**Hand-over note: demolition robot for a rental group**

The customer rents machines to demolition contractors and rescue crews. People still work beside unsafe walls and under loose ceilings with hand breakers. They want a remote-controlled, diesel-driven demolition robot on tracks, with a slewing arm and a hydraulic breaker. We expect 60 a year.

**Size and reach**
- Drives through openings 1.25 m wide and 2.2 m high.
- At most 2,500 kg with breaker, for their trailers.
- With the breaker, reaches 4.2 m ahead of its slewing axis and 4.6 m above the floor.
- Reaches over a wall or slab edge and still holds the chisel square to the work.

**Work**
- At least 350 J a blow.
- Carries 100 kg at the tool besides the breaker, at full reach, on ground sloping up to 10 degrees.
- Travels at 3 km/h and climbs 20 degree ramps.
- Full days at 30 °C, in dust, rain and falling rubble.

**Tools**
- Takes their existing tool brackets: two 40 mm pins, 195 mm apart, 166 mm between the ears.
- One person changes tools with hand tools. A tool must not fall if its main lock works loose.

**Control**
- Radio to 250 m, with a cable as reserve.
- The emergency stop must not depend on software.
- 12 V supply, like their trucks.

**Service**
- Filters, battery and valves are reached without lifting gear.
- A damaged hose at the tool end is changed without touching the rest of its run.

It is a middle-priced machine: purchase cost matters, but a day's standstill hurts more.

Our shop cuts, bends, welds, machines and paints steel, forms plastic sheet and prints plastics. Suppliers cast, forge, mould, extrude, harden and plate, and sell hydraulics, electronics and rubber goods.

## Design

## What the arm does to a narrow machine

I assume 180 kg for the breaker with its bracket and 2,255 kg for the whole machine. With the arm straight out, the breaker's weight acts about 3.6 m from the shoulder and the extra 100 kg at 3.15 m. That is (180 × 3.6 + 100 × 3.15) × 9.81 = 9.4 kN m. The arm's own weight raises it to an estimated 14.2 kN m, or about 17 kN m around the slew axis.

For units standing on the deck I take 5 g, for blows and trailer rides.

## Standing wide, driving narrow

| Choice | Alternative | Why it loses |
|---|---|---|
| Four fold-down legs | Tracks alone, 1.25 m wide | 2,355 kg × 9.81 × 0.625 m holds 14.4 kN m; arm and tool bring 17, and engine and counterweight take back only 1.5 |
| Three arm sections and tool tilt | Two sections and tilt | A given tip position and chisel angle leaves only elbow up or down, with no freedom to clear a wall |
| Tool pins wedged by a screw | Plain pins in clearance holes | Every blow hammers the play |
| Formed plastic covers | Hand-laid glass fibre | More handwork on each of 60 sets |

The foot pins stand 1.77 m apart across the machine and 2.02 m lengthwise. Sideways the feet hold 2,355 × 9.81 × 0.886 = 20.5 kN m. Folded, the feet measure about 1.11 m across; the tracks measure 1.10 m.

A 70 mm cylinder lies inside each leg. At 21 MPa it pushes 81 kN on a 118 mm lever, which gives 14.9 kN at a foot 640 mm out. With the arm over one corner on the 10 degree slope, that foot carries an estimated 0.63 × 23.1 = 14.5 kN, which leaves little.

## Three arm sections

The links are 800, 1,400 and 880 mm long, and the chisel tip lies 1,330 mm beyond the last pin. With the first arm at 30 degrees and the rest level, the tip is 450 + 693 + 1,400 + 880 + 1,330 = 4,753 mm ahead. Raised, it reaches about 5.1 m.

The first arm leans back into a slot between the hoods. With the tracks on the floor the folded arm is then about 1.9 m high.

The first cylinder is 100/45 mm. It lifts by pulling: 131 kN × 0.138 m = 18.1 kN m at full reach. An 80/45 cylinder would give 9.9 kN m and fail.

| Axis | Needed | Available |
|---|---|---|
| First arm | 14.2 kN m, estimate | 15 rated at its shortest lever |
| Middle arm | 10.3 kN m, estimate | 15 |
| Outer arm | 4.1 kN m, estimate | 7.4 |
| Tool | 1.3 kN m | 4.0 |
| Slew, 10 degree slope | 17 × sin 10° = 3.0 kN m | 3.5 |
| Tracks, 20 degree ramp | 7.6 kN slope + 2.2 kN rolling | 2 × 1,100 N m / 0.149 m = 14.8 kN |

The middle arm is a welded box with 10 mm sides. At its cylinder's eye the sides alone, less the pin hole, have about 101,000 mm³, so 10.3 kN m gives 102 MPa.

Slewing hard against a stuck chisel would stress the bare sides of its wrist fork to an estimated 295 MPa, close to S355's yield. So a second 10 mm plate is welded on each side, round the pin's boss. At the fork's root the side is 115 mm high and the added plate 99 mm. Together they are 1 + (99 / 115)³ = 1.64 times as strong in their own plane, and gain more sideways. That leaves 295 / 1.64 = 180 MPa, for 3 kg.

The slewing ring is 600 mm across. Its deck seat and the slew motor's seat are cut in one set-up, because together they fix the gear's centre distance of 167.5 mm.

## Pins that may not turn

Joint pins are 40 mm, and 50 mm at shoulder and elbow. A slit sleeve under each end cap is drawn up a 7 degree cone and grips the fork, so no locking plate stands out to be torn off. The four pins at the feet of the legs' cylinders are kept by circlips instead, because the leg passes close over their ends. Bronze bushes are greased from nipples, behind dust seals; only the feet have bushes with graphite instead.

## Breaker and tool lock

A 10.4 kg piston at 8.8 m/s gives ½ × 10.4 × 8.8² = 403 J. The bought power cell floats between rubber buffers, guided low down by an acetal frame.

A tapered jaw takes the rear tool pin and a flat seat the front one. An M20 screw tightened to 100 N m pushes a latch with about 30 kN; its 13 degree ramp presses the front pin home with about 50 kN. A separate 16 mm safety pin under the latch's tail keeps the tool if the screw slackens.

## Pieces for sixty machines a year

At this volume I avoid casting tools and build from plate.

| Pieces | Material | Process and what it asks |
|---|---|---|
| Chassis, track frames, legs, arms, tanks | S355 | Laser, brake, saw, weld; pin holes finished in line after welding |
| Deck 30 mm, counterweight 40 mm | S355 | Flame-cut; deck seats machined after welding |
| Pivot pins, chisel | 42CrMo4 | Turned and hardened; pins ground |
| Pin caps | C45; 42CrMo4 for the 50 mm pins | Turned, slit, chromed |
| Sprockets, jaws, latch | Wear steel 450 HB | Laser; only jaw, seat and ramp milled |
| Bushes, thrust washers | Phosphor bronze | Turned and broached; laser-cut |
| Hoods, skirts, top cheeks | ASA, 4 mm sheet | Vacuum-formed over drafted shapes, routed |
| Lamp bezels | PA12 | Laser-sintered, no tool |
| Wear frame, guard glides | Acetal | Laser-cut; turned |
| Buffers, foot pads | Natural rubber | Cut from sheet; foot pads formed hot to the sole |

Bought: engine, pump, valves, cylinders, travel drives, rubber tracks, rollers, slewing ring, rotary manifold, power cell, cooler and radio.

## Power and heat under falling rubble

The breaker takes 50 L/min. Even at 21 MPa that is 17.5 kW, and the engine gives 22.2 kW. The pump has a power limiter.

The cooler lies flat under a slotted 6 mm lid on four ribs. Two fans move 0.8 m³/s. Carrying off 29 kW warms that air by 29 / (0.8 × 1.15 × 1.005) = 31 K, so it leaves at about 61 °C on a 30 °C day.

## Hoses, cables and the stop

Arm hoses slide through guides on the first arm and round the elbow in loops of 148 to 203 mm radius; DN12 hose needs 90 mm. They end at couplings on the middle arm, so the exposed tool-end lengths change separately. Oil and signals cross the slew axis through the manifold and its slip ring.

The stop button and the radio's safety relays lie in series and hold one relay. It feeds the valves, the fuel solenoid and the starter relay, with no processor between. A cable console has its own two cores in that chain.

## Building and servicing it

1. Weld, machine and paint; press in bushes and seals.
2. Fit the legs' valves, running gear, tracks and legs.
3. Fit manifold, slewing ring and deck, then tanks, counterweight and engine.
4. Pin on the arm from its base outward, then the breaker.
5. Fit the valve bank, battery, remaining hoses and wiring; body covers last.

Each hood swings out 60 degrees by hand, with lamp and camera attached. A tube through each tank gives access to the first cylinder's foot pin.

## Check against the brief

| Target | Verdict |
|---|---|
| Opening 1.25 × 2.2 m | Met: about 1.11 × 1.9 m |
| 2,500 kg | Not shown yet: 2,255 kg is an estimate with the present legs; the change to the legs must stay within the 245 kg left and be added to the sum before release; to be weighed |
| Reach 4.2 m, height 4.6 m | Met: 4.75 and about 5.1 m |
| Chisel square over an edge | To be tested: the third arm section gives the freedom, within its joints' ranges |
| 350 J | Met: 403 J |
| 100 kg extra at full reach | Met on estimate on level ground only; first arm uses 14.2 of its 18.1 kN m at full reach. On the slope the legs miss it, see the next row |
| 10 degree slope | Missed, too tight to build as it is: weight falls an estimated 38 mm inside the feet, and one foot may carry 14.5 of its 14.9 kN. Before release the legs must be made longer, and wider with their carriers to take larger cylinders, sized for load and blows on the slope; that costs weight, and the folded feet must still pass the opening. The model doesn't have this change yet: it still shows the present legs, leg carriers and leg cylinders |
| 3 km/h, 20 degrees | Speed met, 3.6 km/h; pull met; stability on the ramp to be tested |
| 30 °C, dust, rain, rubble | To be tested: cooling, on the air flow worked out above, and endurance. A full day on one tank isn't shown: it holds at most 42 L, and full power burns about 22.2 × 0.25 / 0.84 = 6.6 L/h, so about 6 hours. A working day's use must be measured, and the tank enlarged if it falls short |
| Tool brackets | Met: 40 mm pins, 195 mm apart, 1 mm play at each ear |
| Tool change and second lock | Met: hand tools; separate safety pin |
| Radio 250 m, cable | Met: a 300 m radio set and a tether socket; the set's console and a 10 m cable for the socket come with each machine |
| Stop without software, 12 V | Met for the stop button, the cable and 12 V; the radio's stop passes through its receiver's electronics, whose safety rating is to be confirmed |
| Service access, tool-end hoses | Met for hoses, battery, valve bank and oil filter; the legs' valves are reached from below, through the belly hatch, with the machine raised on its legs and 300 mm of room. Nobody may work there on hydraulics alone, so stands must be added, which the model lacks; room to draw the engine's air and fuel filters to be tested |
| Middle price | Not costed; suppliers' prices and our shop's hours must be summed before release |

Weak spots, and trade-offs I accept:
- Slewing hard against a stuck chisel still stresses the middle arm's wrist fork to an estimated 180 MPa, about half of S355's yield. The operating manual forbids it.
- The first and middle arms' welds see reversing stress. This stays open: their fatigue life must be worked out before release, and they need a fatigue test.
- The middle arm may rise fully only with the first arm forward; the controller enforces this.
- Natural rubber pads swell in oil and must be inspected.

design.py (build123d, millimetres) builds the pieces and their assembly, and ends with product, the parts list, where each made piece names the folder of its shop programs. Its other words: bodies: what moves as one, the first standing still; joins: how the copies of a body hold; joints: a tree, each at 0 in the pose drawn; stops: copies that meet at the end of a range; loops: pins that close a linkage; couples: gears, screws, belts and cables; followers: pushed along until they touch; cables: drawn only; order: each copy with the way it comes from, and how far; show: about six seconds of the product at work; bends: pressed aside as the other moves; digs: goes into the ground; yearly: how many are made in a year; spec: the ratings, loads, sizes and flows of such a product; drives: what moves each axis; tools: tool points with their payload. Part 1 of 6:

FILE: design.py
"""Remote-controlled diesel demolition robot: tracks, four outriggers, slewing body, three-section arm, hydraulic breaker."""

import functools
import math

from build123d import *


# The slew axis is z; the arm points to -y. Arm and leg pieces are drawn in their link's plane:
# x along the link from its first pin, y up, z along the pins.
# An outline is a list of corners (x, y, radius); a "belt" is a list of circles (x, y, radius) that the edge runs round.

# ---- Threads, pins and bushes ----
PITCH = {3: 0.5, 4: 0.7, 6: 1.0, 8: 1.25, 10: 1.5, 12: 1.75, 14: 1.5, 16: 2.0, 19: 1.0, 20: 2.5, 22: 1.5, 36: 1.5, 40: 2.0, 41.9: 2.309}
CLEAR = {3: 3.2, 4: 4.5, 6: 6.6, 8: 9, 10: 11, 12: 13.5, 16: 17.5, 20: 22, 22: 22.5}
HEX_HEAD = {8: (13, 5.3), 10: (16, 6.4), 12: (18, 7.5), 16: (24, 10), 20: (30, 12.5)}  # ISO 4017
BUTTON_HEAD = {4: (7.6, 2.2, 2.5), 6: (10.5, 3.3, 4), 8: (14, 4.4, 5), 10: (17.5, 5.5, 6)}  # ISO 7380
WASHER, LARGE_WASHER = (6.4, 12, 1.6), (6.4, 18, 1.6)  # ISO 7089 and ISO 7093, M6
CLINCH_NUT = (8.7, 0.9, 11, 4)  # M6: shank and its length, body and its height
PLUG, PLUG_L, PLUG_HEAD = 22, 14, (27, 4, 10, 7.5)  # DIN 908 M22 x 1.5: thread, its length; collar, its height, key, its depth
GROMMET_WALL, GROMMET_LIP = 2, 3
SINK_D = 27  # countersink for ISO 10642 M12
DRILL_POINT, BEND = 140, 1.5  # a drill's point angle; a bend's inner radius, in thicknesses
PIN, MAIN_PIN, PIN_PLAY = 40, 50, 0.08  # bores are H7
PIN_BOLT, PIN_TAP_DEPTH, AXLE_TAP_DEPTH, AXLE_PLAY = 20, 30, 30, 0.4
# The pivot pins are expanding pins. Each cap has a slit sleeve that its bolt (150 N m) draws up the pin's cone: after 0.3 mm it grips
# the fork's bore, and holds the pin against turning with 250 N m at each end. The cap stands off fork and pin, so it never bottoms
SLEEVE_L, SLEEVE_TIP, SLEEVE_SLIT, CONE_ANGLE, CONE_L, CAP_GAP = 13, 1.5, 4, 7, 14, 1
BUSH_SEAT, BUSH_L, MAIN_BUSH_SEAT, MAIN_BUSH_L, BUSH_GRIP = 50, 40, 60, 50, 0.08
BUSH_CLOSING = 0.06  # as in ISO 4379: the bore is made E6, and closes to H8 when the bush is pressed in
# Grease runs from a hub's middle along grooves in both bushes, and leaves under the lip of a dust seal at each end.
# A bronze washer between hub and fork takes the side load. It is bonded to the hub, and so stays on as the link goes into its fork
BUSH_GROOVES, BUSH_GROOVE_W, BUSH_GROOVE_DEPTH, BUSH_SET, PIN_SEAL_T, LIP_GRIP = 6, 3, 1, 5, 4, 0.3
THRUST_T, THRUST_PLAY, THRUST_CLEAR = 1.5, 0.5, 0.5  # the play at each end takes up the scatter of a welded fork
HUB_SHORT = THRUST_T + THRUST_PLAY  # of its fork, at each end
FOOT_BUSH_SEAT, PILOT_PLAY = 44, 0.1
LEAD_IN, SIDE_PLAY, WELD_GAP, ROOT_GAP = 1, 1, 0.1, 0.5
CAP_D, CAP_H, CAP_CUP_D, CAP_FLOOR = 60, 22, 44, 8
FLAT_CAP_D, FLAT_CAP_H, FLAT_CAP_CUP_D, FLAT_CAP_FLOOR = 78, 10, 60, 5
BOSS_D, SHORT_BOSS, LONG_BOSS, BIG_BOSS_D = 60, 16, 26, 84
MAIN_BOSS = 12  # the elbow's bolts pass the hood's slot with 5 to spare
HUB_D, MAIN_HUB_D = 72, 90
CIRCLIP_GROOVE_W, CIRCLIP_LAND, CIRCLIP_PLAY = 1.85, 3.8, 0.35  # DIN 471, 40 mm shaft
EXTERNAL_CIRCLIP_T = 1.75  # ring thickness
EXTERNAL_CIRCLIP_LUG = 6  # height of the lugs, across the ring
EXTERNAL_CIRCLIP_B = 4.4  # ring's width opposite the gap
EXTERNAL_CIRCLIP_HOLE = 2.5  # plier holes
EXTERNAL_CIRCLIP_WIDE = 5.0  # width of a lug, along the ring
EXTERNAL_CIRCLIP_GROOVE = 37.5  # groove diameter
EXTERNAL_CIRCLIP_GAP = 5.6  # gap between the lugs, fitted
# Grease nipples, DIN 71412 A
GREASE_NIPPLE_D = 6  # thread, major diameter
GREASE_NIPPLE_DEEP = 5.5  # length of the thread
GREASE_NIPPLE_AF = 7  # hexagon, across flats
GREASE_NIPPLE_BODY = 3  # height of the hexagon
GREASE_NIPPLE_ANGLE = 0  # the head's lean from the thread's axis
GREASE_NIPPLE_Z = 3  # height at which the head's axis leaves the thread's
GREASE_NIPPLE_OUT = 0  # along the head's axis to its foot
GREASE_NIPPLE_HEAD = 6.5  # diameter of the head's bead, which the coupler grips

# ---- Chassis ----
BOX_X, BOX_Y, BOX_T, BOX_FLOOR, BOX_TOP = 265, 330, 10, 310, 505
BOX_WALL, SEAT_T = 16, 25
SPINE, SPINE_T, SPINE_Z = 100, 8, 405
HAUNCH_L, HAUNCH_END_H = 300, 60
BEAM_W, BEAM_H, BEAM_T, BEAM_Y = 120, 80, 8, 200
SIDE_COVER, SIDE_COVER_AT, SIDE_COVER_SCREWS, COVER_PLATE_T = (440, 80), (40, 460), (400, 52), 3
HATCH, HATCH_WINDOW, HATCH_SCREWS, HATCH_T = (450, 300), (380, 240), (420, 270), 6
LEG_VALVE, LEG_VALVE_Y, LEG_VALVE_SCREWS = (220, 120, 90), -205, (180, 80)  # its ports face the hatch
HOSE_HOLE, TRAVEL_HOSE_AT = 60, (185, 360)

# ---- Tracks: x along the track, y up from the floor, z across from the track's middle ----
TRACK_X, TRACK_W, TRACK_R, AXLE_Z = 445, 210, 172, 313
TRACK_PITCH, TRACK_LINKS, SPROCKET_TEETH = 72, 40, 13
CORD_R = SPROCKET_TEETH * TRACK_PITCH / math.tau  # the pitch holds at the steel cords, 11 outside the running face
SPROCKET_Y = 455
IDLER_Y = SPROCKET_Y - (TRACK_LINKS - SPROCKET_TEETH) / 2 * TRACK_PITCH
RUN_R, RAIL_R, POCKET_R, POCKET_L, GROOVE_W = 138, 116, 158, 44, 32
TRACK_SECTION = [(GROOVE_W / 2, RUN_R), (19, RAIL_R), (27, RAIL_R), (30, RUN_R), (70, RUN_R), (76, 148), (TRACK_W / 2, 152), (TRACK_W / 2, 164), (96, TRACK_R), (52, TRACK_R), (46, 167), (24, 167), (20, TRACK_R)]
WHEEL_T, TOOTH_TIP_R, TOOTH_ROOT_R, TOOTH_BASE, TOOTH_TIP = 25, POCKET_R, RUN_R, 34, 14
FRAME_IN, FRAME_T, FRAME_FRONT, FRAME_REAR, FRAME_LOW, FRAME_TOP = 58, 12, -570, 288, 210, 390
ROLLER_YS, ROLLER_R, ROLLER_TREAD, RAIL_CLEAR = (-250, -14, 222), 57, 15, 5
ROLLER_WAIST_R = ROLLER_R - (RUN_R - RAIL_R) - RAIL_CLEAR  # a roller bears on its two treads alone; the track's rails pass between them, clear of the waist
SADDLE, SADDLE_T, SADDLE_PLAY = (76, 58), 10, 0.2
ROLLER_Z = AXLE_Z - RUN_R + ROLLER_R
NOTCH_FOOT, NOTCH_HEAD, NOTCH_TOP = 138, 80, 260
FRAME_HOLES = [(-482, ROLLER_Z), (-405, ROLLER_Z), (-332, ROLLER_Z), (-442, 280)]
GREASE_COVER, GREASE_COVER_AT, GREASE_COVER_SCREWS = (124, 62), (-50, 338), 98
# The roof runs on to the frame's nose in a prong on each side of the idler, and so braces the side plates as the robot turns
ROOF_T, ROOF_FRONT, ROOF_SLOT_W, ROOF_SLOT_END = 10, -555, 40, -375
SLIDE_Y, SLIDE_T, SLIDE_FOOT, SLIDE_SCREWS = -88, 8, 135, (234, 70)
GUIDE_L, GUIDE_W, GUIDE_Y, GUIDE_PLAY = 180, 20, -470, 0.5
YOKE_H, YOKE_T, YOKE_IN, YOKE_BACK, YOKE_NOSE, YOKE_SEAT = 60, 15, 41, -365, 38, 5
TENSIONER_Z, TENSIONER_END, TENSIONER_BLOCK, TENSIONER_SCREWS, TENSIONER_YOKE_SCREWS = 335, -100, 60, 60, 44
TENSIONER_BACK, PLUNGER_D, PLUNGER_L, PLUNGER_HEAD = 30, 30, 140, 22  # the idler goes back so far to shed the track
WEB_LOW = 295
MOTOR_D, MOTOR_FLANGE_D, MOTOR_PCD, MOTOR_BOLTS, MOTOR_PLATE_R = 138, 205, 175, 9, 120
MOTOR_RIB, MOTOR_RIB_T, MOTOR_RIB_R, MOTOR_RIB_FOOT = (185, 70), 10, 103, 24  # two ribs run from the rear beam past the motor
MOTOR_OUT, MOTOR_IN = 90, -180

# ---- Outriggers: x from the carrier's middle, y up from the floor, z along the pins ----
CARRIER_Y, SPLAY = 932, 5
CARRIER_IN, CARRIER_T, CARRIER_LOW, CARRIER_TOP, CREASE = 44, 12, 353, 618, 30
LEG_PIVOT, LEG_L, LEG_ANGLE, LEG_RANGE = (250, 397), 695, -23, (0, 100)
LEG_RAM_PIVOT = (200, 570)  # the lever is 118 with the leg down, 112 with it up
# Leg and cover are each two folded halves, welded along the middle of their back
LEG_IN, LEG_T, LEG_BOSS, LEG_EDGE_R, COVER_EDGE_R = 64, 8, 8, 20, 12
LEG_HUMP, LEG_NOSE, LEG_KNEE = (130, 215), (750, 48), (496, -73)
LEG_BELT = [(-28, 100), (0, 0, 57), LEG_KNEE, (LEG_L, 0, 48)]
LEG_BACK_SPAN, LEG_BELLY = (215, 733.4), [(40, -56), (490, -70)]  # the back's end stops the foot from rolling onto its heel
COVER_HINGE, HINGE_PLAY = (58, 598), 1
HINGE_PIN, HINGE_PIN_L, HINGE_PIN_WALL, HINGE_PIN_SLOT = 12, 160, 2.5, 1.4  # ISO 8752
COVER_IN, COVER_T, COVER_RISE, COVER_START, COVER_KINK, COVER_RESTS_AT = 73, 4, 42, 17, 290, 245
COVER_EDGE, COVER_EAR_LIP = [(-15, -57, 25), (147, -57, 20), (392, -215, 45)], 4
CARRIER_WEB_AT = 0.3  # outward of the middle, where the creases lie
ACCESS_X, ACCESS_Z, ACCESS_H, ACCESS_SCREW_X, ACCESS_SCREW_DZ = 120, 432, 90, 103, 35
FOOT_IN, FOOT_T, FOOT_HEEL, FOOT_TOE, FOOT_TOP = 48, 15, -37, 57, 55
SOLE_T, SOLE_W, SOLE_R, PAD_T, SOLE_Y = 10, 170, 15, 25, -100
SOLE_LINE = [(-98, SOLE_Y + 33), (-48, SOLE_Y), (104, SOLE_Y), (154, SOLE_Y + 33)]
EYE_ROD, EYE_W, EYE_LOW, EYE_HIGH, EYE_CORNER, KEEPER_W, KEEPER_R = 14, 66, 30, 116, 17, 32, 24
TOE_SLOT, TOE_SLOT_AT = (80, 12), 38  # across the upturned toe, and from its bend
FOOT_RANGE, EYE_RANGE = (-22.3, 2), (-180, 0)

# ---- Slewing ring, slew drive and rotary manifold ----
RING_D, RING_RACE_D, RING_H, RING_STEP, RING_BOLTS, RING_INNER_PCD, RING_OUTER_PCD = 600, 500, 52, 8, 24, 455, 555
# Each ring stands in a groove that is faced after welding, flat to 0.1, and whose outer wall centres it: inner and outer diameter, depth
SEAT_GROOVE, DECK_GROOVE = (388, 480, 3), (496, RING_D, 2)
MODULE, RING_TEETH, PINION_TEETH, PROFILE_SHIFT, BACKLASH, PRESSURE_ANGLE = 5, 80, 13, 0.4, 0.3, 20
PINION_Y = MODULE * (RING_TEETH - PINION_TEETH) / 2
SLEW_PILOT, SLEW_FLANGE, SLEW_SCREWS = 80, (128, 150), (96, 120)
MANIFOLD_D, MANIFOLD_FLANGE_D, MANIFOLD_PCD, MANIFOLD_H, SPINDLE_D, SPINDLE_HEAD_D = 120, 190, 160, 160, 100, 60
DRIVER, DRIVER_Y, DRIVER_T, DRIVER_SCREWS, DRIVER_SCREW_Y, SPINDLE_FLATS, DRIVER_PLAY = (124, 150), -30, 6, 80, -85, 80, 0.75
# A rubber collar shuts the deck's hole round the spindle, under the driver; what still gets to the gear drains by ring seat and hatch
SPINDLE_HOLE, SPINDLE_ABOVE, COLLAR_D, COLLAR_T, COLLAR_L, GEAR_DRAIN, GEAR_DRAINS = 120, 12, 132, 2.5, 12, 20, 300
DRIVER_SPACER = (8.4, 21, 4)  # DIN 7349, M8
RING_PORTS = [(RING_INNER_PCD / 2, 60), (198, 125)]  # radius and angle of two plugs in the deck: over the inner ring's screws, and over its teeth

# ---- Deck and what stands on it ----
DECK_Z, DECK_T, DECK_X, BODY_REAR = BOX_TOP + RING_H + RING_STEP, 30, 358, 727
DECK_TOP = DECK_Z + DECK_T
DECK_NOSE = [(0, -735), (285, -692, 60), (DECK_X, -560, 60)]
CHEEK_IN, CHEEK_T, CHEEK_SPAN, CHEEK_TAIL_H = 70, 20, (-294, 560), 50  # the cheeks cross the ring at its front and at its back
CHEEK_WINDOW, CHEEK_WINDOW_AT = (130, 76), (60, 648)  # for the manifold's hoses
AIR_WINDOW, AIR_WINDOW_AT, DRAIN_HOLE = (180, 250), (-220, 505), 60
PANEL_T, BULKHEAD_X, BULKHEAD_Y, BULKHEAD_LIP, BODY_TOP = 6, 359, 300, 50, 1444
BULKHEAD_HOLE, BULKHEAD_WAYS = 85, [(-170, 1150), (170, 1150), (-95, 760), (95, 760), (0, 1010), (215, 684)]
INTAKE_HOLE, INTAKE_AT = 52, (-230, 1385)  # the engine breathes from the cool bay ahead of the bulkhead
PANEL_FLANGE_X, REAR_FLANGE_Y, REAR_FLANGE_LOW = 378, 500, 625  # the flanges shield the hoods from the silencer, and take their locks
LOUVRE, LOUVRE_ROWS, LOUVRE_PITCH, LOUVRE_AT = (152, 10), 19, 16, [(-162, 1258), (0, 1258), (162, 1258)]  # too narrow for a finger
EXHAUST_AT, STOP_AT = (-280, 1310), (280, 1200)
WEIGHT_W, WEIGHT_H, WEIGHT_T, WEIGHT_BOLTS, WEIGHT_SCREWS, WEIGHT_TAP = 700, 500, 40, (-250, -150, 150, 250), (560, 360), (36, 46)
CRANK_Y, CRANK_Z, MOUNT_D, MOUNT_H, MOUNT_AT, MOUNT_GRID, ENGINE_FOOT_T = 492, 800, 50, 30, 100, (340, 300), 12
BELL_X, PUMP_PILOT, PUMP_BOLTS, PUMP_FLANGE_T = -175, 101.6, 146, 20  # pump face: SAE B, two bolts
TANK_X, TANK_Y, TANK_W, TANK_L, TANK_H, TANK_T, TANK_LIFT, TANK_FOOT = 250, -42, 220, 575, 368, 4, 45, 44  # a ring spanner passes under the tanks
TANK_FOOT_SCREWS, TANK_NECK, TANK_NECK_Y, TANK_NECK_PCD, TANK_RING_D, TANK_RING_T = (150, 625), 80, 120, 110, 130, 12
DRAIN_Y, DRAIN_BOSS_D, DRAIN_BOSS_T = -230, 44, 15
# The case drains of pump, slew motor and travel motors pass the filter by: each has a port in the lid, and a dip tube that ends under the oil
CASE_PORTS, CASE_ELBOW, DIP_TUBE = [(-50, y) for y in (225, 15, -50)], (24, 44), (16, 220)  # an elbow's height and reach; a tube's diameter and length
# The pump draws through a shut-off valve, G 1 1/4, and a hose that a bolted shell clamp holds on a barbed tail at each end
OUTLET_AT, OUTLET_THREAD, OUTLET_D, OUTLET_L, OUTLET_BORE, VALVE_REACH = (-35, 89), 41.9, 50, 22, 32, 92
SUCTION_BORE, SUCTION_HOSE, TAIL_ROOT, TAIL_L, CLAMP_WALL, PUMP_INLET = 38, 52, 30, 54, 4, (116, 115)  # the inlet: below and along the pump's axis
TUNNEL_D, TUNNEL_WALL, TUNNEL_OUT = 76.1, 3, 4  # a tube through each tank lets the socket wrench, and the pin itself, reach the first cylinder's foot
FILLER_RISE, FILLER_L, FILLER_HOLE, FILLER_AT = 20, 108, 100, (TANK_Y + TANK_NECK_Y, 1104)  # the cap is reached through the right hood
STAND_X, STAND_Y, STAND, STAND_T = -295, -520, (240, 490), 10
STAND_GUSSET, STAND_GUSSETS = (58, 460), 60  # two of them lift the sway of the valve bank far above the rate of the blows
VALVE_Z, VALVE_SECTIONS, VALVE_SECTION_H, VALVE_SCREWS, VALVE_PORTS = 850, 9, 40, (110, 360), (30, 110)
BATTERY, BATTERY_AT, STRAP_Y, STRAP_W, STRAP_T, STRAP_FOOT = (175, 242, 190), (225, -513), -545, 40, 3, 34
CASE, CASE_AT, CASE_WALL, CASE_EARS, CASE_LID_SCREWS = (170, 130, 45), (240, 1290), 4, 196, (154, 114)
BATTERY_STOP, BATTERY_STOP_X, BATTERY_POSTS, MAT_T, TERMINAL_L, TERMINAL_H = (80, 12, 10), 235, (-55, 95, 18), 4, 40, 14
GLANDS, GLAND_Z, GLAND_L = range(-63, 64, 18), 24, 14
BOARD, BOARD_T, BOARD_LIFT = (130, 90), 1.6, 10
BOARD_HOLES = [(x, y) for x in (-60, 0, 60) for y in (-40, 40)]
FUSE_BOX_AT, CLEANER_AT, CLEANER_SCREWS = (-240, 1290), (0, 1345), 120
BRACKET_YS, BRACKET_L, BRACKET_T, BRACKET_BOLT_X = (-428, 400), 100, 3, 340
BOND, ELASTIC_BOND = 0.05, 2  # glue lines; the thick one lets hood and steel plate grow unlike, by 0.6 at its corners

BODY_X, SLOT_X, SKIN, CREASE_R = 390, 116, 4, 20
SLOT_FLARE = [(SLOT_X, -705), (134, -635, 60), (134, 260)]  # the slot widens behind the brow; its edge has no return lip
SKIRT_LOW, SKIRT_CREASE, SKIRT_TUCK, HOOD_LOW, BROW_Z, SEAM, NOSE_LEAN = 558, 604, 22, 712, 1140, 3, 7
PLAN_BELT = [(0, -795, 50), (238, -700, 110), (BODY_X - 70, -628, 70), (BODY_X - 70, 900, 70), (0, 900, 50)]  # at the brow
SHOULDER_X, SHOULDER_R, ROOF_FIRST_Y, ROOF_STEP = 325, 45, -880, 110
# Height of the roof at the slot, at its shoulder and at the side's crease, one row a step from front to rear
ROOF_ROWS = [(1095, 1050, 900), (1198, 1160, 1015), (1274, 1248, 1122), (1328, 1312, 1216), (1369, 1359, 1284), (1399, 1391, 1336), (1419, 1412, 1370), (1431, 1424, 1385), (1436, 1429, 1389), *[(1437, 1430, 1389)] * 7]
BAND_X, BAND_FRONT, BAND_LOW, BAND_RAKE, BAND_R, HOLLOW_R = 384, 150, 1370, 50, 12, 6
SCOOP_BELT = [(-478, 990, 56), (800, 990, 56), (800, 1248, 56), (60, 760, 544)]
SCOOP_DEPTH, SCOOP_BORDER, SCOOP_SPAN, SCOOP_TAIL = 16, 46, (-530, 720), 2
GRIP_BELT, GRIP_DEPTH, GRIP_WALL, GRIP_SLOT, GRIP_SLOT_AT = [(165, 744, 16), (248, 744, 16), (259, 765, 16), (154, 765, 16)], 12, 60, (88, 24), (206, 762)
LOCK_AT, LOCK_D, LOCK_DEPTH, HOOD_SCREW_AT = (631, 882), 50, 6, (695, 1411)
HOOD_STOP, HOOD_STOP_Y, HOOD_STOP_T = (36, 50), -137, 3  # a tab behind the seam
STEP_LOW_Y, STEP_HIGH_Y, STEP_Z = 430, 568, 836
SOCKET_AT, SOCKET_D = (646, 754), 62
# Hood and skirt end at an upright seam; behind it a corner strip returns onto the rear panel
COVER_REAR, CORNER_T, CORNER_IN_X, CORNER_SCREW_X, CORNER_SCREW_END = 706, 2, 345, 356, 40
CORNERS = {"Hood corner": (STEP_Z, BODY_TOP - 1), "Skirt corner": (SKIRT_CREASE, STEP_Z - SEAM)}  # bottom and top
WINDOW_LOW, WINDOW_HIGH, WINDOW_LOW_Y, WINDOW_HIGH_Y, ROUTER_R = 1002, 1120, -688, -650, 12
BEZEL_BACK, BEZEL_WALL, BEZEL_RIM, BEZEL_LIP, BEZEL_DEPTH, BEZEL_OPEN_X, SLATS, SLAT_T = -698, 3, 16, 12, 8, 332, 4, 3
LAMP_AT, LAMP, CAMERA_AT, CAMERA = (270, 1063), (80, 80, 48), (160, 1043), (44, 44, 80)
LEAD_HOLE, LEAD_DROP, LAMP_SCREWS = 8, 17, 44
# Each hood swings out, with its lamp and camera, on two upright hinges behind its nose. Two arms reach from them, round battery and valve stand,
# to a plate that is bonded to the hood; their tails meet the post when it is open
HOOD_PIVOT, HOOD_OPEN, POST, POST_T, POST_REACH, POST_TOP = (168, -728), 60, 50, 6, 30, 940
HOOD_PLATE, HOOD_PLATE_AT, HOOD_PLATE_T = (154, 212), (-497, 822), 4
HOOD_ARM_T, HOOD_ARM_SPAN, HOOD_EYE_R, HOOD_TAIL_R, HINGE_LUG_T = 8, 200, 15, 8, 20
HOOD_ARM_IN, HOOD_ARM_OUT = [(357, -426), (349, -556, -8), (332, -574, 10), (262, -636, -60)], (250, -668, 76)
# The hinge's pin is a shoulder screw, ISO 7379; it squeezes a rubber spring between two washers, whose friction holds the hood in any position
SHOULDER_SCREW, SHOULDER_THREAD, SHOULDER_NECK, SHOULDER_HEAD = (12, 20), (10, 16), (7.9, 3), (18, 8, 6, 4.9)  # the head: diameter, height, key, its depth
HINGE_BUSH, HINGE_WASHER, HINGE_SPRING = (14, 20, 1), (13, 24, 2.5), (12.5, 24, 8)  # the bush: seat, flange, its thickness; the spring's height is the free one
# A cam lock 19 x 16 holds the hood's rear end behind the rear panel's flange; its upper corner snaps on a ball stud
LOCK_BARREL, LOCK_HEAD, LOCK_NUT, LOCK_PLUG_D, LOCK_KEYWAY, LOCK_PLAY = (19, 16, 16), (23, 2.5), (22, 3, 2), 13, (2.3, 7.8, 14), 0.2  # the barrel: thread, flats, length; the nut: key, height, its place behind a thin door
CAM, CAM_OFFSET, CAM_LAP, CAM_WAY = (35, 16, 2), 4, 8, (-24, -14, 40)  # the flange's opening: ahead of the lock, below and above it
STUD_NECK, STUD_BALL, STUD_TAP, CATCH_HOLE, CATCH_BARB = 10, 12.5, 9, 18, 0.8

# ---- Top housing ----
TOP_PLATE_T, TOP_PLATE_FRONT, TOP_NOTCH_Y, TOP_SCREWS_X, TOP_HOLE = 6, 160, 245, 340, 28
TOP_FLOOR = BODY_TOP + TOP_PLATE_T
TOP_FRONT, TOP_HIGH, TOP_T, TOP_LIP, TOP_INNER_X = 345, 1606, 3, 35, 332
TOP_CHEEK_X, TOP_CHEEK_CREASE, TOP_CHEEK_NOSE, TOP_RECESS, TOP_CHEEK_HOLE = 380, 1566, (150, 237, 352), 12, 7
MARKER_RECESS = [(376, 1518, 15), (790, 1518, 15), (790, 1541, 15), (398, 1541, 15)]
LATCH_RECESS = [(420, 1425, 15), (446, 1425, 15), (446, 1476, 15), (420, 1476, 15)]
MARKER_AT, MARKER, MARKER_SCREWS, MARKER_WAY_X, LATCH_AT = (550, 1530), (170, 22, 8), 150, 250, (433, 1466)
LID_T, LID_NOSE, LID_NOTCH, LID_SCREW_X = 6, (300, 1577), 105, 312
# The lid's grille bears falling rubble: its bars span 148 between four ribs, which pass beside the fans' hubs
LID_SLOT, LID_SLOT_END, LID_ROWS, LID_PITCH = (148, 11), 316, 18, 17
LID_RIB, LID_RIB_T, LID_RIB_PITCH = (306, 25), 8, 160
CHEEK_CLAMP, CHEEK_CLAMP_T = (28, 24), 2
RECEIVER, RECEIVER_Z, RECEIVER_SCREWS = (170, 104, 80), 1524, 130
# The water is filled and vented at the circuit's highest point, a neck on the cooler that is reached through the lid. Its 0.9 bar cap passes air
# and the 0.25 L of expansion to the foot of a vented bottle, and draws the water back as the engine cools
BOTTLE, BOTTLE_AT, BOTTLE_SCREWS, BOTTLE_OUTLET = (120, 90, 60), (250, 1500), 60, (-76, -33, 30)
COOLANT_CAP_Y, COOLANT_CAP_D, COOLANT_CAP_HOLE, COOLANT_NECK_D, COOLANT_NECK_H, COOLANT_THREAD_L, OVERFLOW_Z, OVERFLOW_L = 422, 52, 80, 40, 142, 10, 118, 38
# Two fans blow 0.8 m3/s of outside air down through the lid (0.11 m2) and the cores (0.17 m2), and out by the louvres and the deck (0.13 m2).
# At 35 C that takes 22 kW from the water and 7 kW from the oil, whose core is the left third, away from the silencer
COOLER, COOLER_WINDOW, COOLER_Y, COOLER_SCREWS, FAN_D = (650, 304, 70), (620, 280), 538, (680, 200), 290

# ---- Arm ----
ARM_PIVOT, FIRST_RAM_PIVOT = (450, 780), (225, 815)  # ahead of the slew axis, up
FIRST_L, FIRST_ANGLE, FIRST_RANGE = 800, 140, (-110, 0)
MIDDLE_L, MIDDLE_ANGLE, MIDDLE_RANGE = 1400, -116, (0, 98)
OUTER_L, OUTER_ANGLE, OUTER_RANGE = 880, -47, (-49.5, 73.5)
TOOL_ANGLE, TOOL_RANGE = 40.5, (-85, 65)
ARM_T, FLANGE_T = 10, 8
# The first arm's side plates run out into the ears for both cylinders, so no weld lies across their pull
FIRST_IN, FIRST_T, FIRST_R, FIRST_FLANGE, FIRST_FLANGE_END = 52, 12, 70, 38, 24.2
LUG_PIN, LUG_R, LUG_BLEND, LUG_BLEND_X = (5, -115), 45, 120, 153
CHEEK_HOLLOW = (530, 680, 54)  # where the caps of the lower ear pass the arm's cheeks
MIDDLE_IN, MIDDLE_TOP, MIDDLE_RAM_EYE, OUTER_RAM_PIVOT = 70, 65, (207, -105), (632, -88)
MIDDLE_BELT = [(0, 0, 62), (*MIDDLE_RAM_EYE, 44), (500, -47, 100), (*OUTER_RAM_PIVOT, 42), (960, -650, -600), (MIDDLE_L, 0, 50), (1340, MIDDLE_TOP - 20, 20), (100, MIDDLE_TOP)]
MIDDLE_EAR = [(880, -45), (971, -103, 8), (993, -103, 8), (1022, -45)]  # under the hose plate
# A second plate on each side of the wrist's fork, for slewing against a stuck chisel; its edge leaves 8 for the weld
FORK_PLATE_T, FORK_PLATE = 10, [(1220, -22, 20), (MIDDLE_L, 0, 42), (1340, MIDDLE_TOP - 20, 12), (1220, MIDDLE_TOP - 28, 20)]
MIDDLE_BACK, MIDDLE_KEEL = [(1298, 59), (75, 59)], [(290, -141), (555, -136)]
# At the wrist the belly turns up to the back and shuts the box, which braces the fork against side loads; an encoder's lead enters by a grommet
BELLY_Y, BELLY_END, BELLY_BEND_R, BELLY_HOLE, BELLY_HOLE_AT = -40, 1292, 18, 20, (1150, 42)
MIDDLE_BELLY = [(115, BELLY_Y), (1230, BELLY_Y), (BELLY_END, 4), (BELLY_END, MIDDLE_BACK[0][1] - FLANGE_T)]
HOSE_ROOF_SPAN, HOSE_ROOF_W, HOSE_ROOF_T = (872, 1218), 300, 4
HOSE_PLATE_X, HOSE_Z, HOSE_YS = 955, 112, (-61, -21, 14, 44)
UNIONS = {"Hose coupling": (22, 27, 30, 50), "Hose union": (14, 19, 14, 12)}  # thread, hexagon, diameter and length of the outer end
UNION_HEX, UNION_STUB = 8, 22
HOSE_GUIDE_AT, HOSE_GUIDE_TILT, HOSE_LANE_Z, HOSE_GUIDE, HOSE_GUIDE_ROD, HOSE_GUIDE_R = (410, 12), 20, 93, (96, 45), 8, 14
HOSE_PLATE = [(80, -46), (92, -46), (92, -82, 6), (138, -82, 10), (148, MIDDLE_TOP), (80, MIDDLE_TOP)]
OUTER_IN, OUTER_RAM_EYE, TOOL_RAM_PIVOT, ROCKER_PIVOT = 44, (151, -178), (9, 157), (778, 0)
OUTER_BELT = [(0, 0, 58), (*OUTER_RAM_EYE, 42), (445, -360, -300), (790, -60), (OUTER_L, 0, 48), (760, 60), (312, 400, -340), (*TOOL_RAM_PIVOT, 40), (-20, 75, 40)]
OUTER_BELLY, OUTER_BACK = [(250, -124), (340, -54, 306), (800, -54)], [(770, 54), (229, 54, 346), (148, 95)]
ROCKER_IN, ROCKER_T, ROCKER_L, ROCKER_EYE = 60, 20, 285, (224, 61)
ROCKER_BELT = [(0, 0, 36), (130, -113, -136), (ROCKER_L, 0, 42), (*ROCKER_EYE, 39), (175, -70, 166)]
LINK_L, LINK_W, LINK_T = 203, 52, 70
COUPLER_IN, COUPLER_T, COUPLER_L, HOOK_T = 82, 15, 200, 20
COUPLER_BELT = [(0, 0, 56), (8, -91, 6), (50, -107, -30), (119, -41, 50), (201, -114, -50), (264, -31, 50), (329, -59, 6), (311, -24, 6), (COUPLER_L, 0, 57), (105, 240, -200)]
TOOL_PIN, TOOL_PIN_GAP = (63, -172), 195
FRONT_PIN = (TOOL_PIN[0] + TOOL_PIN_GAP, TOOL_PIN[1])
# Quick coupler: a tapered jaw takes the tool's rear pin, a flat seat comes down on its front pin, and the latch swings under that pin.
# A thrust screw (100 N m, 30 kN) drives the latch's ramp under the front pin, which wedges it on the seat with 50 kN and draws the rear pin
# into the taper; it takes up 2 mm of wear. A safety pin under the latch's tail keeps the tool even without the screw
GRIP_R, JAW_ANGLE, JAW_DEPTH, RAMP_ANGLE, RAMP_END, THROAT_ROOM = (PIN - PIN_PLAY) / 2 + 0.01, 12, 6, 13, 276, 8
SEAT_SPAN, TOOLING_HOLE, HOOK_TOOLING, LATCH_TOOLING = (234, 284), 6.6, [(120, -75), (190, -165)], [(258, -70), (263, -214)]
HOOK_BACK = [(255, 6), (240, -14, 20), (238, -60, 8), (25, -60), (20, -150, 6), (42, -232, 15), (122, -232, 45), (150, -192, 20), (224, -192, 6)]
LATCH_PIVOT, LATCH_PIN, LATCH_PIN_THREAD, LATCH_WASHER, LATCH_WINDOW = (266, -39), 25, (10, 24), (11, 34, 3), 38  # the washer: DIN 440, M10
LATCH_PIN_L = 2 * COUPLER_IN + 0.6
LATCH_IN, LATCH_T, LATCH_HUB_D, LATCH_RANGE = 36, 25, 42, (-14.5, 0)
SAFETY_AT, SAFETY_D, SAFETY_PLAY, SAFETY_HEAD, SAFETY_WINDOW, TAIL_CLEAR = (302, -42), 16, 0.2, (20, 4), 21, 1.5
LINCH_Z, LINCH_HOLE, LINCH_END = 105, 6.5, 10
LINCH_PIN_D, LINCH_PIN_L, LINCH_PIN_HEAD, LINCH_PIN_TALL, LINCH_PIN_RING, LINCH_PIN_WIRE = 6, 42, 10.5, 9, 48, 3.4  # DIN 11023
THRUST_SCREW, THRUST_SCREW_L, THRUST_Y, THRUST_BACK, JAM_NUT_H, WEB_X, WEB_SIZE, LATCH_BAR_X, LATCH_BAR_H = 20, 100, -105, 30, 10, 168, (25, 60), 222, 40
LATCH_TAIL_Y = SAFETY_AT[1] + SAFETY_D / 2 + TAIL_CLEAR
LATCH_BACK = [(286, -105, 40), (290, LATCH_TAIL_Y, 3), (306, LATCH_TAIL_Y, 2), (299, -22, 4), (270, -9, 25), (241, -20, 20), (188, -178, 50), (210, -232, 35), (RAMP_END, -230, 12)]
COUPLER_NOSE = [(331, -60), (312, -19), (262, 16)]
GUARD_T, GUARD_L, GUARD_LIP, GUARD_EAR_R, GUARD_HOLE = 4, 510, 12, 37, 62
BARREL_GUARD, ROD_GUARD = (86, 48, 20), (92, 58, 32)  # half width, depth under the rod's axis, where the floor begins
BARREL_PADS, ROD_PAD, PAD_SCREWS = (120, 400), -44, 40
# Two acetal buttons in the rod guard's free end slide on the barrel guard, which keeps them in, and stop it from swinging with the blows
GLIDE_D, GLIDE_STEM, GLIDE_PLAY, GLIDES = 24, 12, 0.2, [(20 - GUARD_L, side * 55) for side in (-1, 1)]
GLIDE_H = ROD_GUARD[1] - GUARD_T - BARREL_GUARD[1] - GLIDE_PLAY

# Each cylinder's cushioned ends stop its joint before the links meet.
# Cylinders: bore, rod, tube, closed length, stroke, widths of the eyes, room from each pin to the tube, box of the holding valve
FIRST_RAM = dict(bore=100, rod=45, tube=116, closed=600, stroke=375, eyes=(86, 102), necks=(34, 95), valve=((70, 50, -35), (170, 92, 35)))
MIDDLE_RAM = dict(bore=80, rod=45, tube=95, closed=600, stroke=365, eyes=(102, 86), necks=(60, 42), valve=((170, 40, -32), (270, 80, 32)))
GUARDED_RAM = dict(bore=70, rod=40, tube=82, closed=572, stroke=413, eyes=(86, 86), necks=(34, 42), valve=((380, -5, 30), (470, 40, 68)), pipe=(30, 42))
TOOL_RAM = dict(GUARDED_RAM, closed=600, stroke=377, valve=((400, 30, -30), (525, 64, 50)), pipe=(46, -14))  # its valve hangs under the guard; a pipe leads to the cylinder's foot
LEG_RAM = dict(bore=70, rod=40, tube=82, closed=542, stroke=282, eyes=(86, 94), necks=(34, 42), valve=((40, 34, -28), (100, 58, 28)))
RAM_EYE_D, RAM_FLOOR, RAM_PISTON, RAM_PIPE = 64, 10, 36, 12

# ---- Breaker: y up its axis from the flange joint, x forward ----
EAR_IN = COUPLER_IN + SIDE_PLAY
BRACKET_PIN, BRACKET_TILT, EAR_R, EAR_X = (-97, 140), 5.5, 52, 150
TOOL_FLANGE, TOOL_FLANGE_T, TOOL_FLANGE_CORNER = (330, 310), 20, 25
FLANGE_SCREWS = [(x * a, z * b) for x, z in ((146, 45), (135, 128)) for a in (-1, 1) for b in (-1, 1)]
TOOL_HOSE_XS, HOSE_BAY, HOSE_BAY_X, FLANGE_NOTCH_Z, EAR_NOTCH, GAS_HOLE = (-56, -8), (95, 52), -32, 128, (116, 28), 30
GUSSET, GUSSET_T, GUSSET_X = (50, 55), 12, 100
HOUSING_T, HOUSING_IN, HOUSING_WAIST, HOUSING_FLARE, SHOE_TOP, SHOE_LOW = 8, 78, -251, 7.5, -595, -680
HOUSING_FRONT = [(126, -TOOL_FLANGE_T - ROOT_GAP), (95, -568), (70, SHOE_TOP + 6)]
HOUSING_BACK = [(-66, SHOE_TOP), (-66, -342), (-101, -303), (-122, -TOOL_FLANGE_T - ROOT_GAP)]
SHOE, SHOE_T, SHOE_FLOOR = (140, 180), 12, 15
SIDE_LUG, SIDE_LUG_T = [(66, 148, 4), (-82, 144, 4), (10, 68, 10), (52, 66, 10)], 20
# The cell floats between two buffers, which the flange's screws squeeze; a wear frame, two halves in a groove of its chuck, guides it in the shoe.
BUFFER_ROOM, BUFFER_T, BUFFER_SQUEEZE, WEAR_T, WEAR_PLAY = (SHOE[0] - 2 * SHOE_T, SHOE[1] - 2 * SHOE_T), 20, 2, 20, 0.6
# The rubber has room to bulge: the two bottom pads fill 72 % of their pocket, and the cell can sink 6 before the wear frame meets them
BOTTOM_PAD_W, BOTTOM_PAD_FROM, BOTTOM_PAD_R, BUFFER_RELIEF, BUFFER_RELIEFS, CELL_FLOAT = 104, 22, 52, 32, (66, 100), 6
CELL, CELL_CHUCK, CELL_GROOVE, CELL_SPIGOT, CELL_NOSE_D, CELL_NOSE_END, NOSE_GAP = (104, 140), (96, 136), (88, 128), (70, 12), 95, -722, 3
CELL_TOP, BUFFER_TOP = BUFFER_SQUEEZE - BUFFER_T, SHOE_LOW + SHOE_FLOOR + BUFFER_T
PASTE_AT, PASTE_HOLE = (0, -480), 30
# A block on each side of the cell rises through flange and bracket, so that the hoses' nuts turn in the open, above the bracket's plate
RISER, RISER_W = [(68, -90), (94, -90), (94, 7), (125, 7), (125, TOOL_FLANGE_T), (80, TOOL_FLANGE_T), (80, -30), (68, -30)], 76
PORT_Z, PORT_STUB, RISER_BAY = 114, (22, 14), (66, 108)  # stubs M22 x 1.5 with a 24 degree cone
CHISEL_D, CHISEL_TOP, CHISEL_TIP, CHISEL_CONE, CHISEL_POINT_D, CHISEL_TRAVEL, CHISEL_CHAMFER = 65, -450, -1013, 93, 6, 30, 2
RETAINER_D, RETAINER_AT, RETAINER_PLAY, RETAINER_THREAD, CHISEL_FLAT = 20, (30, -540), 0.6, (8, 12), 19.5
# The retainer lies in the floating cell alone. It is drawn through a plugged boss, whose bore leaves it 7 all round
RETAINER_WINDOW, RETAINER_BOSS_D, RETAINER_BOSS_T, RETAINER_PLUG = 40, 60, 10, (36, 16, 44, 5, 19, 10.5)  # the plug: DIN 908 M36 x 1.5
RETAINER_L = 2 * HOUSING_IN + HOUSING_T + RETAINER_BOSS_T - RETAINER_PLUG[1] - 2 * RETAINER_PLAY
FLAT_SPARE = 5  # pressed on its work, the chisel seats on the cell's thrust ring with its flat's end so far short of the retainer
CHISEL_FLAT_SPAN = [RETAINER_AT[1] - CHISEL_TOP + z for z in (-RETAINER_D / 2 - CHISEL_TRAVEL - FLAT_SPARE, RETAINER_D / 2)]
# The piston, 10.4 kg, strikes the seated chisel at 8.8 m/s (400 J) and can follow it for 10 mm
PISTON_D, PISTON_L, PISTON_NOSE_D, PISTON_NOSE_L, PISTON_TRAVEL, PISTON_FOLLOW = 75, 315, 50, 30, 60, 10


# ======== Sketch helpers ========

X, Y, Z = Vector(1, 0, 0), Vector(0, 1, 0), Vector(0, 0, 1)


def tap_drill(thread):
    return round(thread - PITCH[thread] + 0.01, 1)


def polar(length, angle):
    return Vector(length, 0).rotate(Axis.Z, angle)


def grid(size, at=(0, 0)):
    """The four corners of a rectangle."""
    return [(at[0] + a * size[0] / 2, at[1] + b * size[1] / 2) for a in (-1, 1) for b in (-1, 1)]


def row(gap, at=(0, 0)):
    """Two spots side by side."""
    return [(at[0] - gap / 2, at[1]), (at[0] + gap / 2, at[1])]


def bolt_circle(d, count, at=(0, 0), start=0.5):
    return [tuple(Vector(*at) + polar(d / 2, 360 * (k + start) / count))[:2] for k in range(count)]


def on_line(a, b, x):
    """The point at x on the line through a and b."""
    return x, a[1] + (b[1] - a[1]) * (x - a[0]) / (b[0] - a[0])


def at_height(a, b, y):
    return on_line(a[1::-1], b[1::-1], y)[::-1]


def belt(circles, inset=0):
    """The face inside a belt that runs anticlockwise round circles; a negative radius is a hollow, none a corner."""
    circles = [(Vector(*c[:2]), c[2] - inset if len(c) > 2 else 0) for c in circles]
    runs, edges = [], []
    for (a, ra), (b, rb) in zip(circles, circles[1:] + circles[:1]):
        way = (b - a).normalized().rotate(Axis.Z, math.degrees(math.asin((ra - rb) / (b - a).length)))
        out = Vector(way.Y, -way.X)
        runs.append((a + out * ra, b + out * rb, way))
    for (start, end, way), (following, _, _) in zip(runs, runs[1:] + runs[:1]):
        edges.append(Edge.make_line(start, end))
        if (following - end).length > 1e-6:
            edges.append(Edge.make_tangent_arc(end, way, following))
    face = Face(Wire(edges))
    return face if face.normal_at().Z > 0 else -face


def outline(corners):
    """A polygon with rounded corners."""
    spots, circles = [Vector(*c[:2]) for c in corners], []
    for k, corner in enumerate(corners):
        before, after = (spots[k] - spots[k - 1]).normalized(), (spots[(k + 1) % len(spots)] - spots[k]).normalized()
        radius = math.copysign(corner[2], before.cross(after).Z) if len(corner) > 2 else 0
        centre = spots[k] + (before + after).rotate(Axis.Z, 90) * (radius / (1 + before.dot(after)))
        circles.append((centre.X, centre.Y, radius))
    return belt(circles)


def pad(size, radius, at=(0, 0)):
    """A rectangle with round corners."""
    a, b, c, d = grid(size, at)
    return outline([(*corner, radius) for corner in (a, c, d, b)])


def mirrored(corners):
    """A whole outline from its right half."""
    return corners + [(-c[0], *c[1:]) for c in corners[::-1] if c[0]]


def strip(line, thickness, radius=0):
    """The section of a bent sheet that lies on the left of the line; radius is the inner one of its bends."""
    spots, near, far = [Vector(*p[:2]) for p in line], [], []
    ways = [(b - a).normalized() for a, b in zip(spots, spots[1:])]
    for point, spot, before, after in zip(line, spots, ways[:1] + ways, ways + ways[-1:]):
        turn, inner = before.cross(after).Z, point[2] if len(point) > 2 else radius or BEND * thickness
        radii = (0, 0) if abs(turn) < 1e-9 else (inner + thickness, inner) if turn > 0 else (inner, inner + thickness)
        other = spot + (before + after).rotate(Axis.Z, 90) * (thickness / (1 + before.dot(after)))
        near.append((spot.X, spot.Y, radii[0]))
        far.append((other.X, other.Y, radii[1]))
    return outline(near + far[::-1])


def gear(teeth, root, tip, thicker):
    """Involute teeth of the slew gearing, the first on +x."""
    pitch, angle = MODULE * teeth / 2, math.radians(PRESSURE_ANGLE)
    base = pitch * math.cos(angle)
    half = (MODULE * (math.pi / 2 + 2 * PROFILE_SHIFT * math.tan(angle)) + thicker) / (2 * pitch) + math.tan(angle) - angle
    radii = (max(root, base), (max(root, base) + tip) / 2, tip)
    flank = [(r, math.degrees(half - math.tan(math.acos(base / r)) + math.acos(base / r))) for r in radii]
    edges = []
    for middle in (360 * k / teeth for k in range(teeth)):
        up, down = [polar(r, middle - a) for r, a in flank], [polar(r, middle + a) for r, a in flank[::-1]]
        gap = [down[-1], *([polar(root, middle + 180 / teeth + way * 50 / teeth) for way in (-1, 1)] if root < base else []), polar(flank[0][0], middle + 360 / teeth - flank[0][1])]
        edges += [Edge.make_three_point_arc(*up), Edge.make_line(up[-1], down[0]), Edge.make_three_point_arc(*down), *(Edge.make_line(a, b) for a, b in zip(gap, gap[1:]))]
    return Face(Wire(edges))


# ======== Features, used inside a BuildPart ========

def holes(d, spots, plane=Plane.XY, depth=None):
    """Through holes, or blind ones that go from the plane against its normal."""
    with Locations(*[plane.location * Pos(*spot) for spot in spots]):
        Cylinder(d / 2, depth or 4000, align=(Align.CENTER, Align.CENTER, Align.MAX if depth else Align.CENTER), mode=Mode.SUBTRACT)


def countersunk(spots, plane):
    """Holes for ISO 10642 M12."""
    with Locations(*[plane.location * Pos(*spot) for spot in spots]):
        CounterSinkHole(CLEAR[12] / 2, SINK_D / 2, depth=30, counter_sink_angle=90)


def window(face, plane=Plane.XY, reach=100):
    extrude(plane * face, reach, both=True, mode=Mode.SUBTRACT)


def block(low, high, mode=Mode.ADD):
    with Locations(low):
        Box(*(b - a for a, b in zip(low, high)), align=Align.MIN, mode=mode)

def barrel(d, start, end, at=(0, 0), plane=Plane.XY, mode=Mode.ADD):
    """A cylinder along the plane's normal."""
    with Locations(plane.location * Pos(*at, (start + end) / 2)):
        Cylinder(d / 2, abs(end - start), mode=mode)


def turned(profile):
    """A body of revolution about z from its half section (radius, z)."""
    revolve(Plane.XZ * outline(profile), Axis.Z)


ACROSS = Plane((0, 0, 0), x_dir=(0, 0, -1), z_dir=(1, 0, 0))  # the cross section of a piece that runs along x, y up


# ======== Pins, bushes, bosses and fasteners ========

def cone_radius(d, depth):
    """Of a pin's cone, so far from its end."""
    return (d - PIN_PLAY) / 2 - SLEEVE_TIP + (depth + CAP_GAP - SLEEVE_L) * math.tan(math.radians(CONE_ANGLE))


def cone_profile(d):
    """Radius and depth along a pin's end: the cone, and the chamfer up to the journal."""
    r, foot = (d - PIN_PLAY) / 2, cone_radius(d, CONE_L)
    return [(cone_radius(d, 0), 0), (foot, CONE_L), (r, CONE_L + r - foot)]


def pin_piece(d, length, thread=PIN_BOLT, depth=PIN_TAP_DEPTH, cones=True):
    """A ground pin about its middle, tapped at both ends."""
    core, floor = tap_drill(thread) / 2, length / 2 - depth - 2 * PITCH[thread]
    r, end = (d - PIN_PLAY) / 2, length / 2
    nose = [(x, end - z) for x, z in cone_profile(d)[::-1]] if cones else [(r, end - LEAD_IN), (r - LEAD_IN, end)]
    half = [*nose, (thread / 2, end), (thread / 2, end - depth), (core, end - depth), (core, floor), (0, floor - core / math.tan(math.radians(DRILL_POINT / 2)))]
    with BuildPart() as part:
        turned(half + [(x, -z) for x, z in half[::-1]])
    return part.part


def ring_piece(outer, bore, length, middle=False):
    """A boss, hub or bush with a lead-in at each edge; a hub lies about its middle."""
    with BuildPart() as part:
        with BuildSketch(Plane.XY.offset(-length / 2 * middle)):
            Circle(outer / 2)
            Circle(bore / 2, mode=Mode.SUBTRACT)
        extrude(amount=length)
        chamfer(part.edges().filter_by(GeomType.CIRCLE), LEAD_IN)
    return part.part


def hub_piece(outer, seat, fork):
    """About its middle; a nipple on -x feeds the room between its two bushes."""
    with BuildPart() as part:
        add(ring_piece(outer, seat, 2 * (fork - HUB_SHORT), True))
        holes(GREASE_NIPPLE_D, [(0, 0)], Plane.YZ, outer)
    return part.part


def cap_piece(d, height, cup, floor, bore):
    """A cupped cap, and under it the slit sleeve that spreads on the pin's cone."""
    r, tip = (bore - PIN_PLAY) / 2, cone_radius(bore, SLEEVE_L - CAP_GAP)
    with BuildPart() as part:
        barrel(d, 0, height)
        chamfer(part.edges().sort_by(Axis.Z)[-1], 2 * LEAD_IN)
        turned([(cone_radius(bore, -CAP_GAP), 0), (tip, -SLEEVE_L), (r - LEAD_IN / 2, -SLEEVE_L), (r, LEAD_IN / 2 - SLEEVE_L), (r, 0)])
        holes(cup, [(0, 0)], Plane.XY.offset(height), height - floor)
        holes(CLEAR[PIN_BOLT], [(0, 0)])
        with BuildSketch(Plane.XY.offset(-CAP_GAP)):
            Rectangle(d, SLEEVE_SLIT)
            Rectangle(SLEEVE_SLIT, d)
        extrude(amount=-SLEEVE_L, mode=Mode.SUBTRACT)
    return part.part


# Half the length of each pin: the outer face of the fork that carries it
LUG_FACE, LEG_FACE, MIDDLE_FACE, CHEEK_FACE = FIRST_IN + FIRST_T, LEG_IN + LEG_T, MIDDLE_IN + ARM_T, CHEEK_IN + CHEEK_T
BOSS_FACE, TOOL_FACE = MIDDLE_FACE + SHORT_BOSS, COUPLER_IN + COUPLER_T + LONG_BOSS
SHOULDER_FACE, ELBOW_FACE = CHEEK_FACE + MAIN_BOSS, MIDDLE_FACE + MAIN_BOSS
CARRIER_FACE, BRACKET_FACE = CARRIER_IN + CARRIER_T, EAR_IN + COUPLER_T + LONG_BOSS
CIRCLIP_FACE, LEG_PIN_FACE = CARRIER_FACE + CIRCLIP_PLAY, LEG_FACE + LEG_BOSS


def make_lug_pin():
    return pin_piece(PIN, 2 * LUG_FACE)


def make_leg_pin():
    return pin_piece(PIN, 2 * LEG_PIN_FACE)


def make_cylinder_pin():
    return pin_piece(PIN, 2 * MIDDLE_FACE)


def make_cheek_pin():
    return pin_piece(PIN, 2 * CHEEK_FACE)


def make_arm_pin():
    return pin_piece(PIN, 2 * BOSS_FACE)


def make_tool_pin():
    return pin_piece(PIN, 2 * TOOL_FACE)


def make_bracket_pin():
    return pin_piece(PIN, 2 * BRACKET_FACE)


def make_shoulder_pin():
    return pin_piece(MAIN_PIN, 2 * SHOULDER_FACE)


def make_elbow_pin():
    return pin_piece(MAIN_PIN, 2 * ELBOW_FACE)


def make_latch_pin():
    """A washer is screwed to each end."""
    return pin_piece(LATCH_PIN, LATCH_PIN_L, *LATCH_PIN_THREAD, cones=False)


def make_safety_pin():
    """In the coupler's own z: its head lies sunk in the left side, its linch pin stands outside the right one."""
    r, end, (head, height) = (SAFETY_D - SAFETY_PLAY) / 2, LINCH_Z + LINCH_END, SAFETY_HEAD
    with BuildPart() as part:
        turned([(0, -COUPLER_IN - height), (head / 2, -COUPLER_IN - height), (head / 2, -COUPLER_IN), (r, -COUPLER_IN), (r, end - 2 * LEAD_IN), (r - 2 * LEAD_IN, end), (0, end)])
        holes(LINCH_HOLE, [(0, LINCH_Z)], Plane.XZ)
    return part.part


def make_linch_pin():
    with BuildPart() as part:
        barrel(LINCH_PIN_HEAD, 0, LINCH_PIN_TALL)
        fillet(part.edges().sort_by(Axis.Z)[-1], 0.25 * LINCH_PIN_HEAD)
        barrel(LINCH_PIN_D, -LINCH_PIN_L, 0)
        chamfer(part.edges().filter_by(GeomType.CIRCLE).sort_by(Axis.Z)[0], 0.25 * LINCH_PIN_D)
        holes(LINCH_PIN_WIRE + 0.3, [(0, LINCH_PIN_TALL / 2)], Plane.YZ)  # the ring's ends turn in this hole
    return part.part


def make_linch_ring():
    r = (LINCH_PIN_RING - LINCH_PIN_WIRE) / 2
    out = (LINCH_PIN_HEAD + LINCH_PIN_WIRE) / 2
    down = math.sqrt(r * r - out * out)  # from the hole to the ring's middle
    lean = math.asin((LINCH_PIN_D + LINCH_PIN_WIRE + 0.1) / 2 / (down + r))  # closed, the ring rests on the pin's side
    with BuildPart() as ring:
        with BuildLine(Plane.XZ) as path:  # the two ends are bent straight into the head
            Line((0.5, 0), (out, 0))
            ThreePointArc((out, 0), (0, -down - r), (-out, 0))
            Line((-out, 0), (-0.5, 0))
            fillet([v for v in path.vertices() if abs(v.X) > 1], 1.5 * LINCH_PIN_WIRE)
        with BuildSketch(Plane((0.5, 0, 0), z_dir=(1, 0, 0))):
            Circle(LINCH_PIN_WIRE / 2)
        sweep(path=path.wires()[0])
    return Pos(0, 0, LINCH_PIN_TALL / 2) * Rot(math.degrees(lean), 0, 0) * ring.part


def axle_piece(length, thread):
    """The shaft of a bought roller or idler, tapped at both ends."""
    with BuildPart() as part:
        Cylinder(PIN / 2, length)
        chamfer(part.edges().filter_by(GeomType.CIRCLE), LEAD_IN / 2)
        for top in (length / 2, AXLE_TAP_DEPTH - length / 2):
            holes(thread, [(0, 0)], Plane.XY.offset(top), AXLE_TAP_DEPTH)
    return part.part


ROLLER_AXLE, IDLER_AXLE = (2 * FRAME_IN - AXLE_PLAY, 10), (2 * (YOKE_IN + YOKE_SEAT) - AXLE_PLAY, 12)


def make_carrier_pin():
    """Kept by circlips, since the leg passes close over its ends."""
    with BuildPart() as part:
        Cylinder((PIN - PIN_PLAY) / 2, 2 * (CIRCLIP_FACE + CIRCLIP_GROOVE_W + CIRCLIP_LAND))
        chamfer(part.edges().filter_by(GeomType.CIRCLE), LEAD_IN / 2)
        for side in (-1, 1):
            with BuildSketch(Plane.XY.offset(side * CIRCLIP_FACE)):
                Circle(PIN / 2)
                Circle(EXTERNAL_CIRCLIP_GROOVE / 2, mode=Mode.SUBTRACT)
            extrude(amount=side * CIRCLIP_GROOVE_W, mode=Mode.SUBTRACT)
    return part.part


def make_hinge_pin():
    with BuildPart() as part:
        Cylinder(HINGE_PIN / 2, HINGE_PIN_L)
        chamfer(part.edges().filter_by(GeomType.CIRCLE), LEAD_IN)
        holes(HINGE_PIN - 2 * HINGE_PIN_WALL, [(0, 0)])
        window(pad((HINGE_PIN_SLOT, HINGE_PIN), 0, (0, -HINGE_PIN / 2)))
    return part.part


def make_pin_cap():
    return cap_piece(CAP_D, CAP_H, CAP_CUP_D, CAP_FLOOR, PIN)


def make_flat_cap():
    return cap_piece(FLAT_CAP_D, FLAT_CAP_H, FLAT_CAP_CUP_D, FLAT_CAP_FLOOR, PIN)


def make_main_cap():
    return cap_piece(FLAT_CAP_D, FLAT_CAP_H, FLAT_CAP_CUP_D, FLAT_CAP_FLOOR, MAIN_PIN)


def groove_corners(pin):
    """Of the broach that cuts a bush's grease grooves."""
    tooth = [(pin / 2 - BUSH_GROOVE_W, -BUSH_GROOVE_W / 2), (pin / 2 + BUSH_GROOVE_DEPTH, -BUSH_GROOVE_W / 2)]
    tooth += [(x, -y) for x, y in tooth[::-1]]
    return [tuple(Vector(*corner).rotate(Axis.Z, 360 * k / BUSH_GROOVES))[:2] for k in range(BUSH_GROOVES) for corner in tooth]


def bush_piece(seat, pin, length):
    with BuildPart() as part:
        add(ring_piece(seat + BUSH_GRIP, pin + BUSH_CLOSING, length))
        window(outline(groove_corners(pin)))
    return part.part


def make_bush():
    return bush_piece(BUSH_SEAT, PIN, BUSH_L)


def make_main_bush():
    return bush_piece(MAIN_BUSH_SEAT, MAIN_PIN, MAIN_BUSH_L)


def make_pin_seal(pin, seat):
    """Its lip points outward, up z: it lets old grease out and no dust in."""
    r, lip = seat / 2, (pin - PIN_PLAY) / 2 - LIP_GRIP
    with BuildPart() as part:
        turned([(r - 3.5, 0), (r, 0), (r, PIN_SEAL_T), (r - 1.5, PIN_SEAL_T), (r - 1.5, 1.5), (r - 3, 1.5), (lip + 1, PIN_SEAL_T), (lip, PIN_SEAL_T - 0.5)])
    return part.part


def make_thrust_washer():
    return make_washer(PIN + THRUST_CLEAR, HUB_D, THRUST_T)


def make_main_thrust_washer():
    return make_washer(MAIN_PIN + THRUST_CLEAR, MAIN_HUB_D, THRUST_T)


def make_foot_bush():
    with BuildPart() as part:
        barrel(FOOT_BUSH_SEAT, 0, FOOT_T)
        chamfer(part.edges().filter_by(GeomType.CIRCLE), LEAD_IN / 2)
        holes(PIN, [(0, 0)])
    return part.part


def make_leg_boss():
    with BuildPart() as part:
        barrel(FLAT_CAP_D, 0, LEG_BOSS)
        holes(PIN, [(0, 0)])
    return part.part


def make_short_boss():
    return ring_piece(BOSS_D, PIN, SHORT_BOSS)


def make_long_boss():
    return ring_piece(BOSS_D, PIN, LONG_BOSS)


def make_tool_boss():
    return ring_piece(BIG_BOSS_D, PIN, LONG_BOSS)


def make_main_boss():
    return ring_piece(BIG_BOSS_D, MAIN_PIN, MAIN_BOSS)


def make_main_hub():
    return hub_piece(MAIN_HUB_D, MAIN_BUSH_SEAT, MIDDLE_IN)


def make_wrist_hub():
    return hub_piece(HUB_D, BUSH_SEAT, MIDDLE_IN)


def make_tool_hub():
    return hub_piece(HUB_D, BUSH_SEAT, COUPLER_IN)


def make_rocker_hub():
    return hub_piece(HUB_D, BUSH_SEAT, ROCKER_IN)
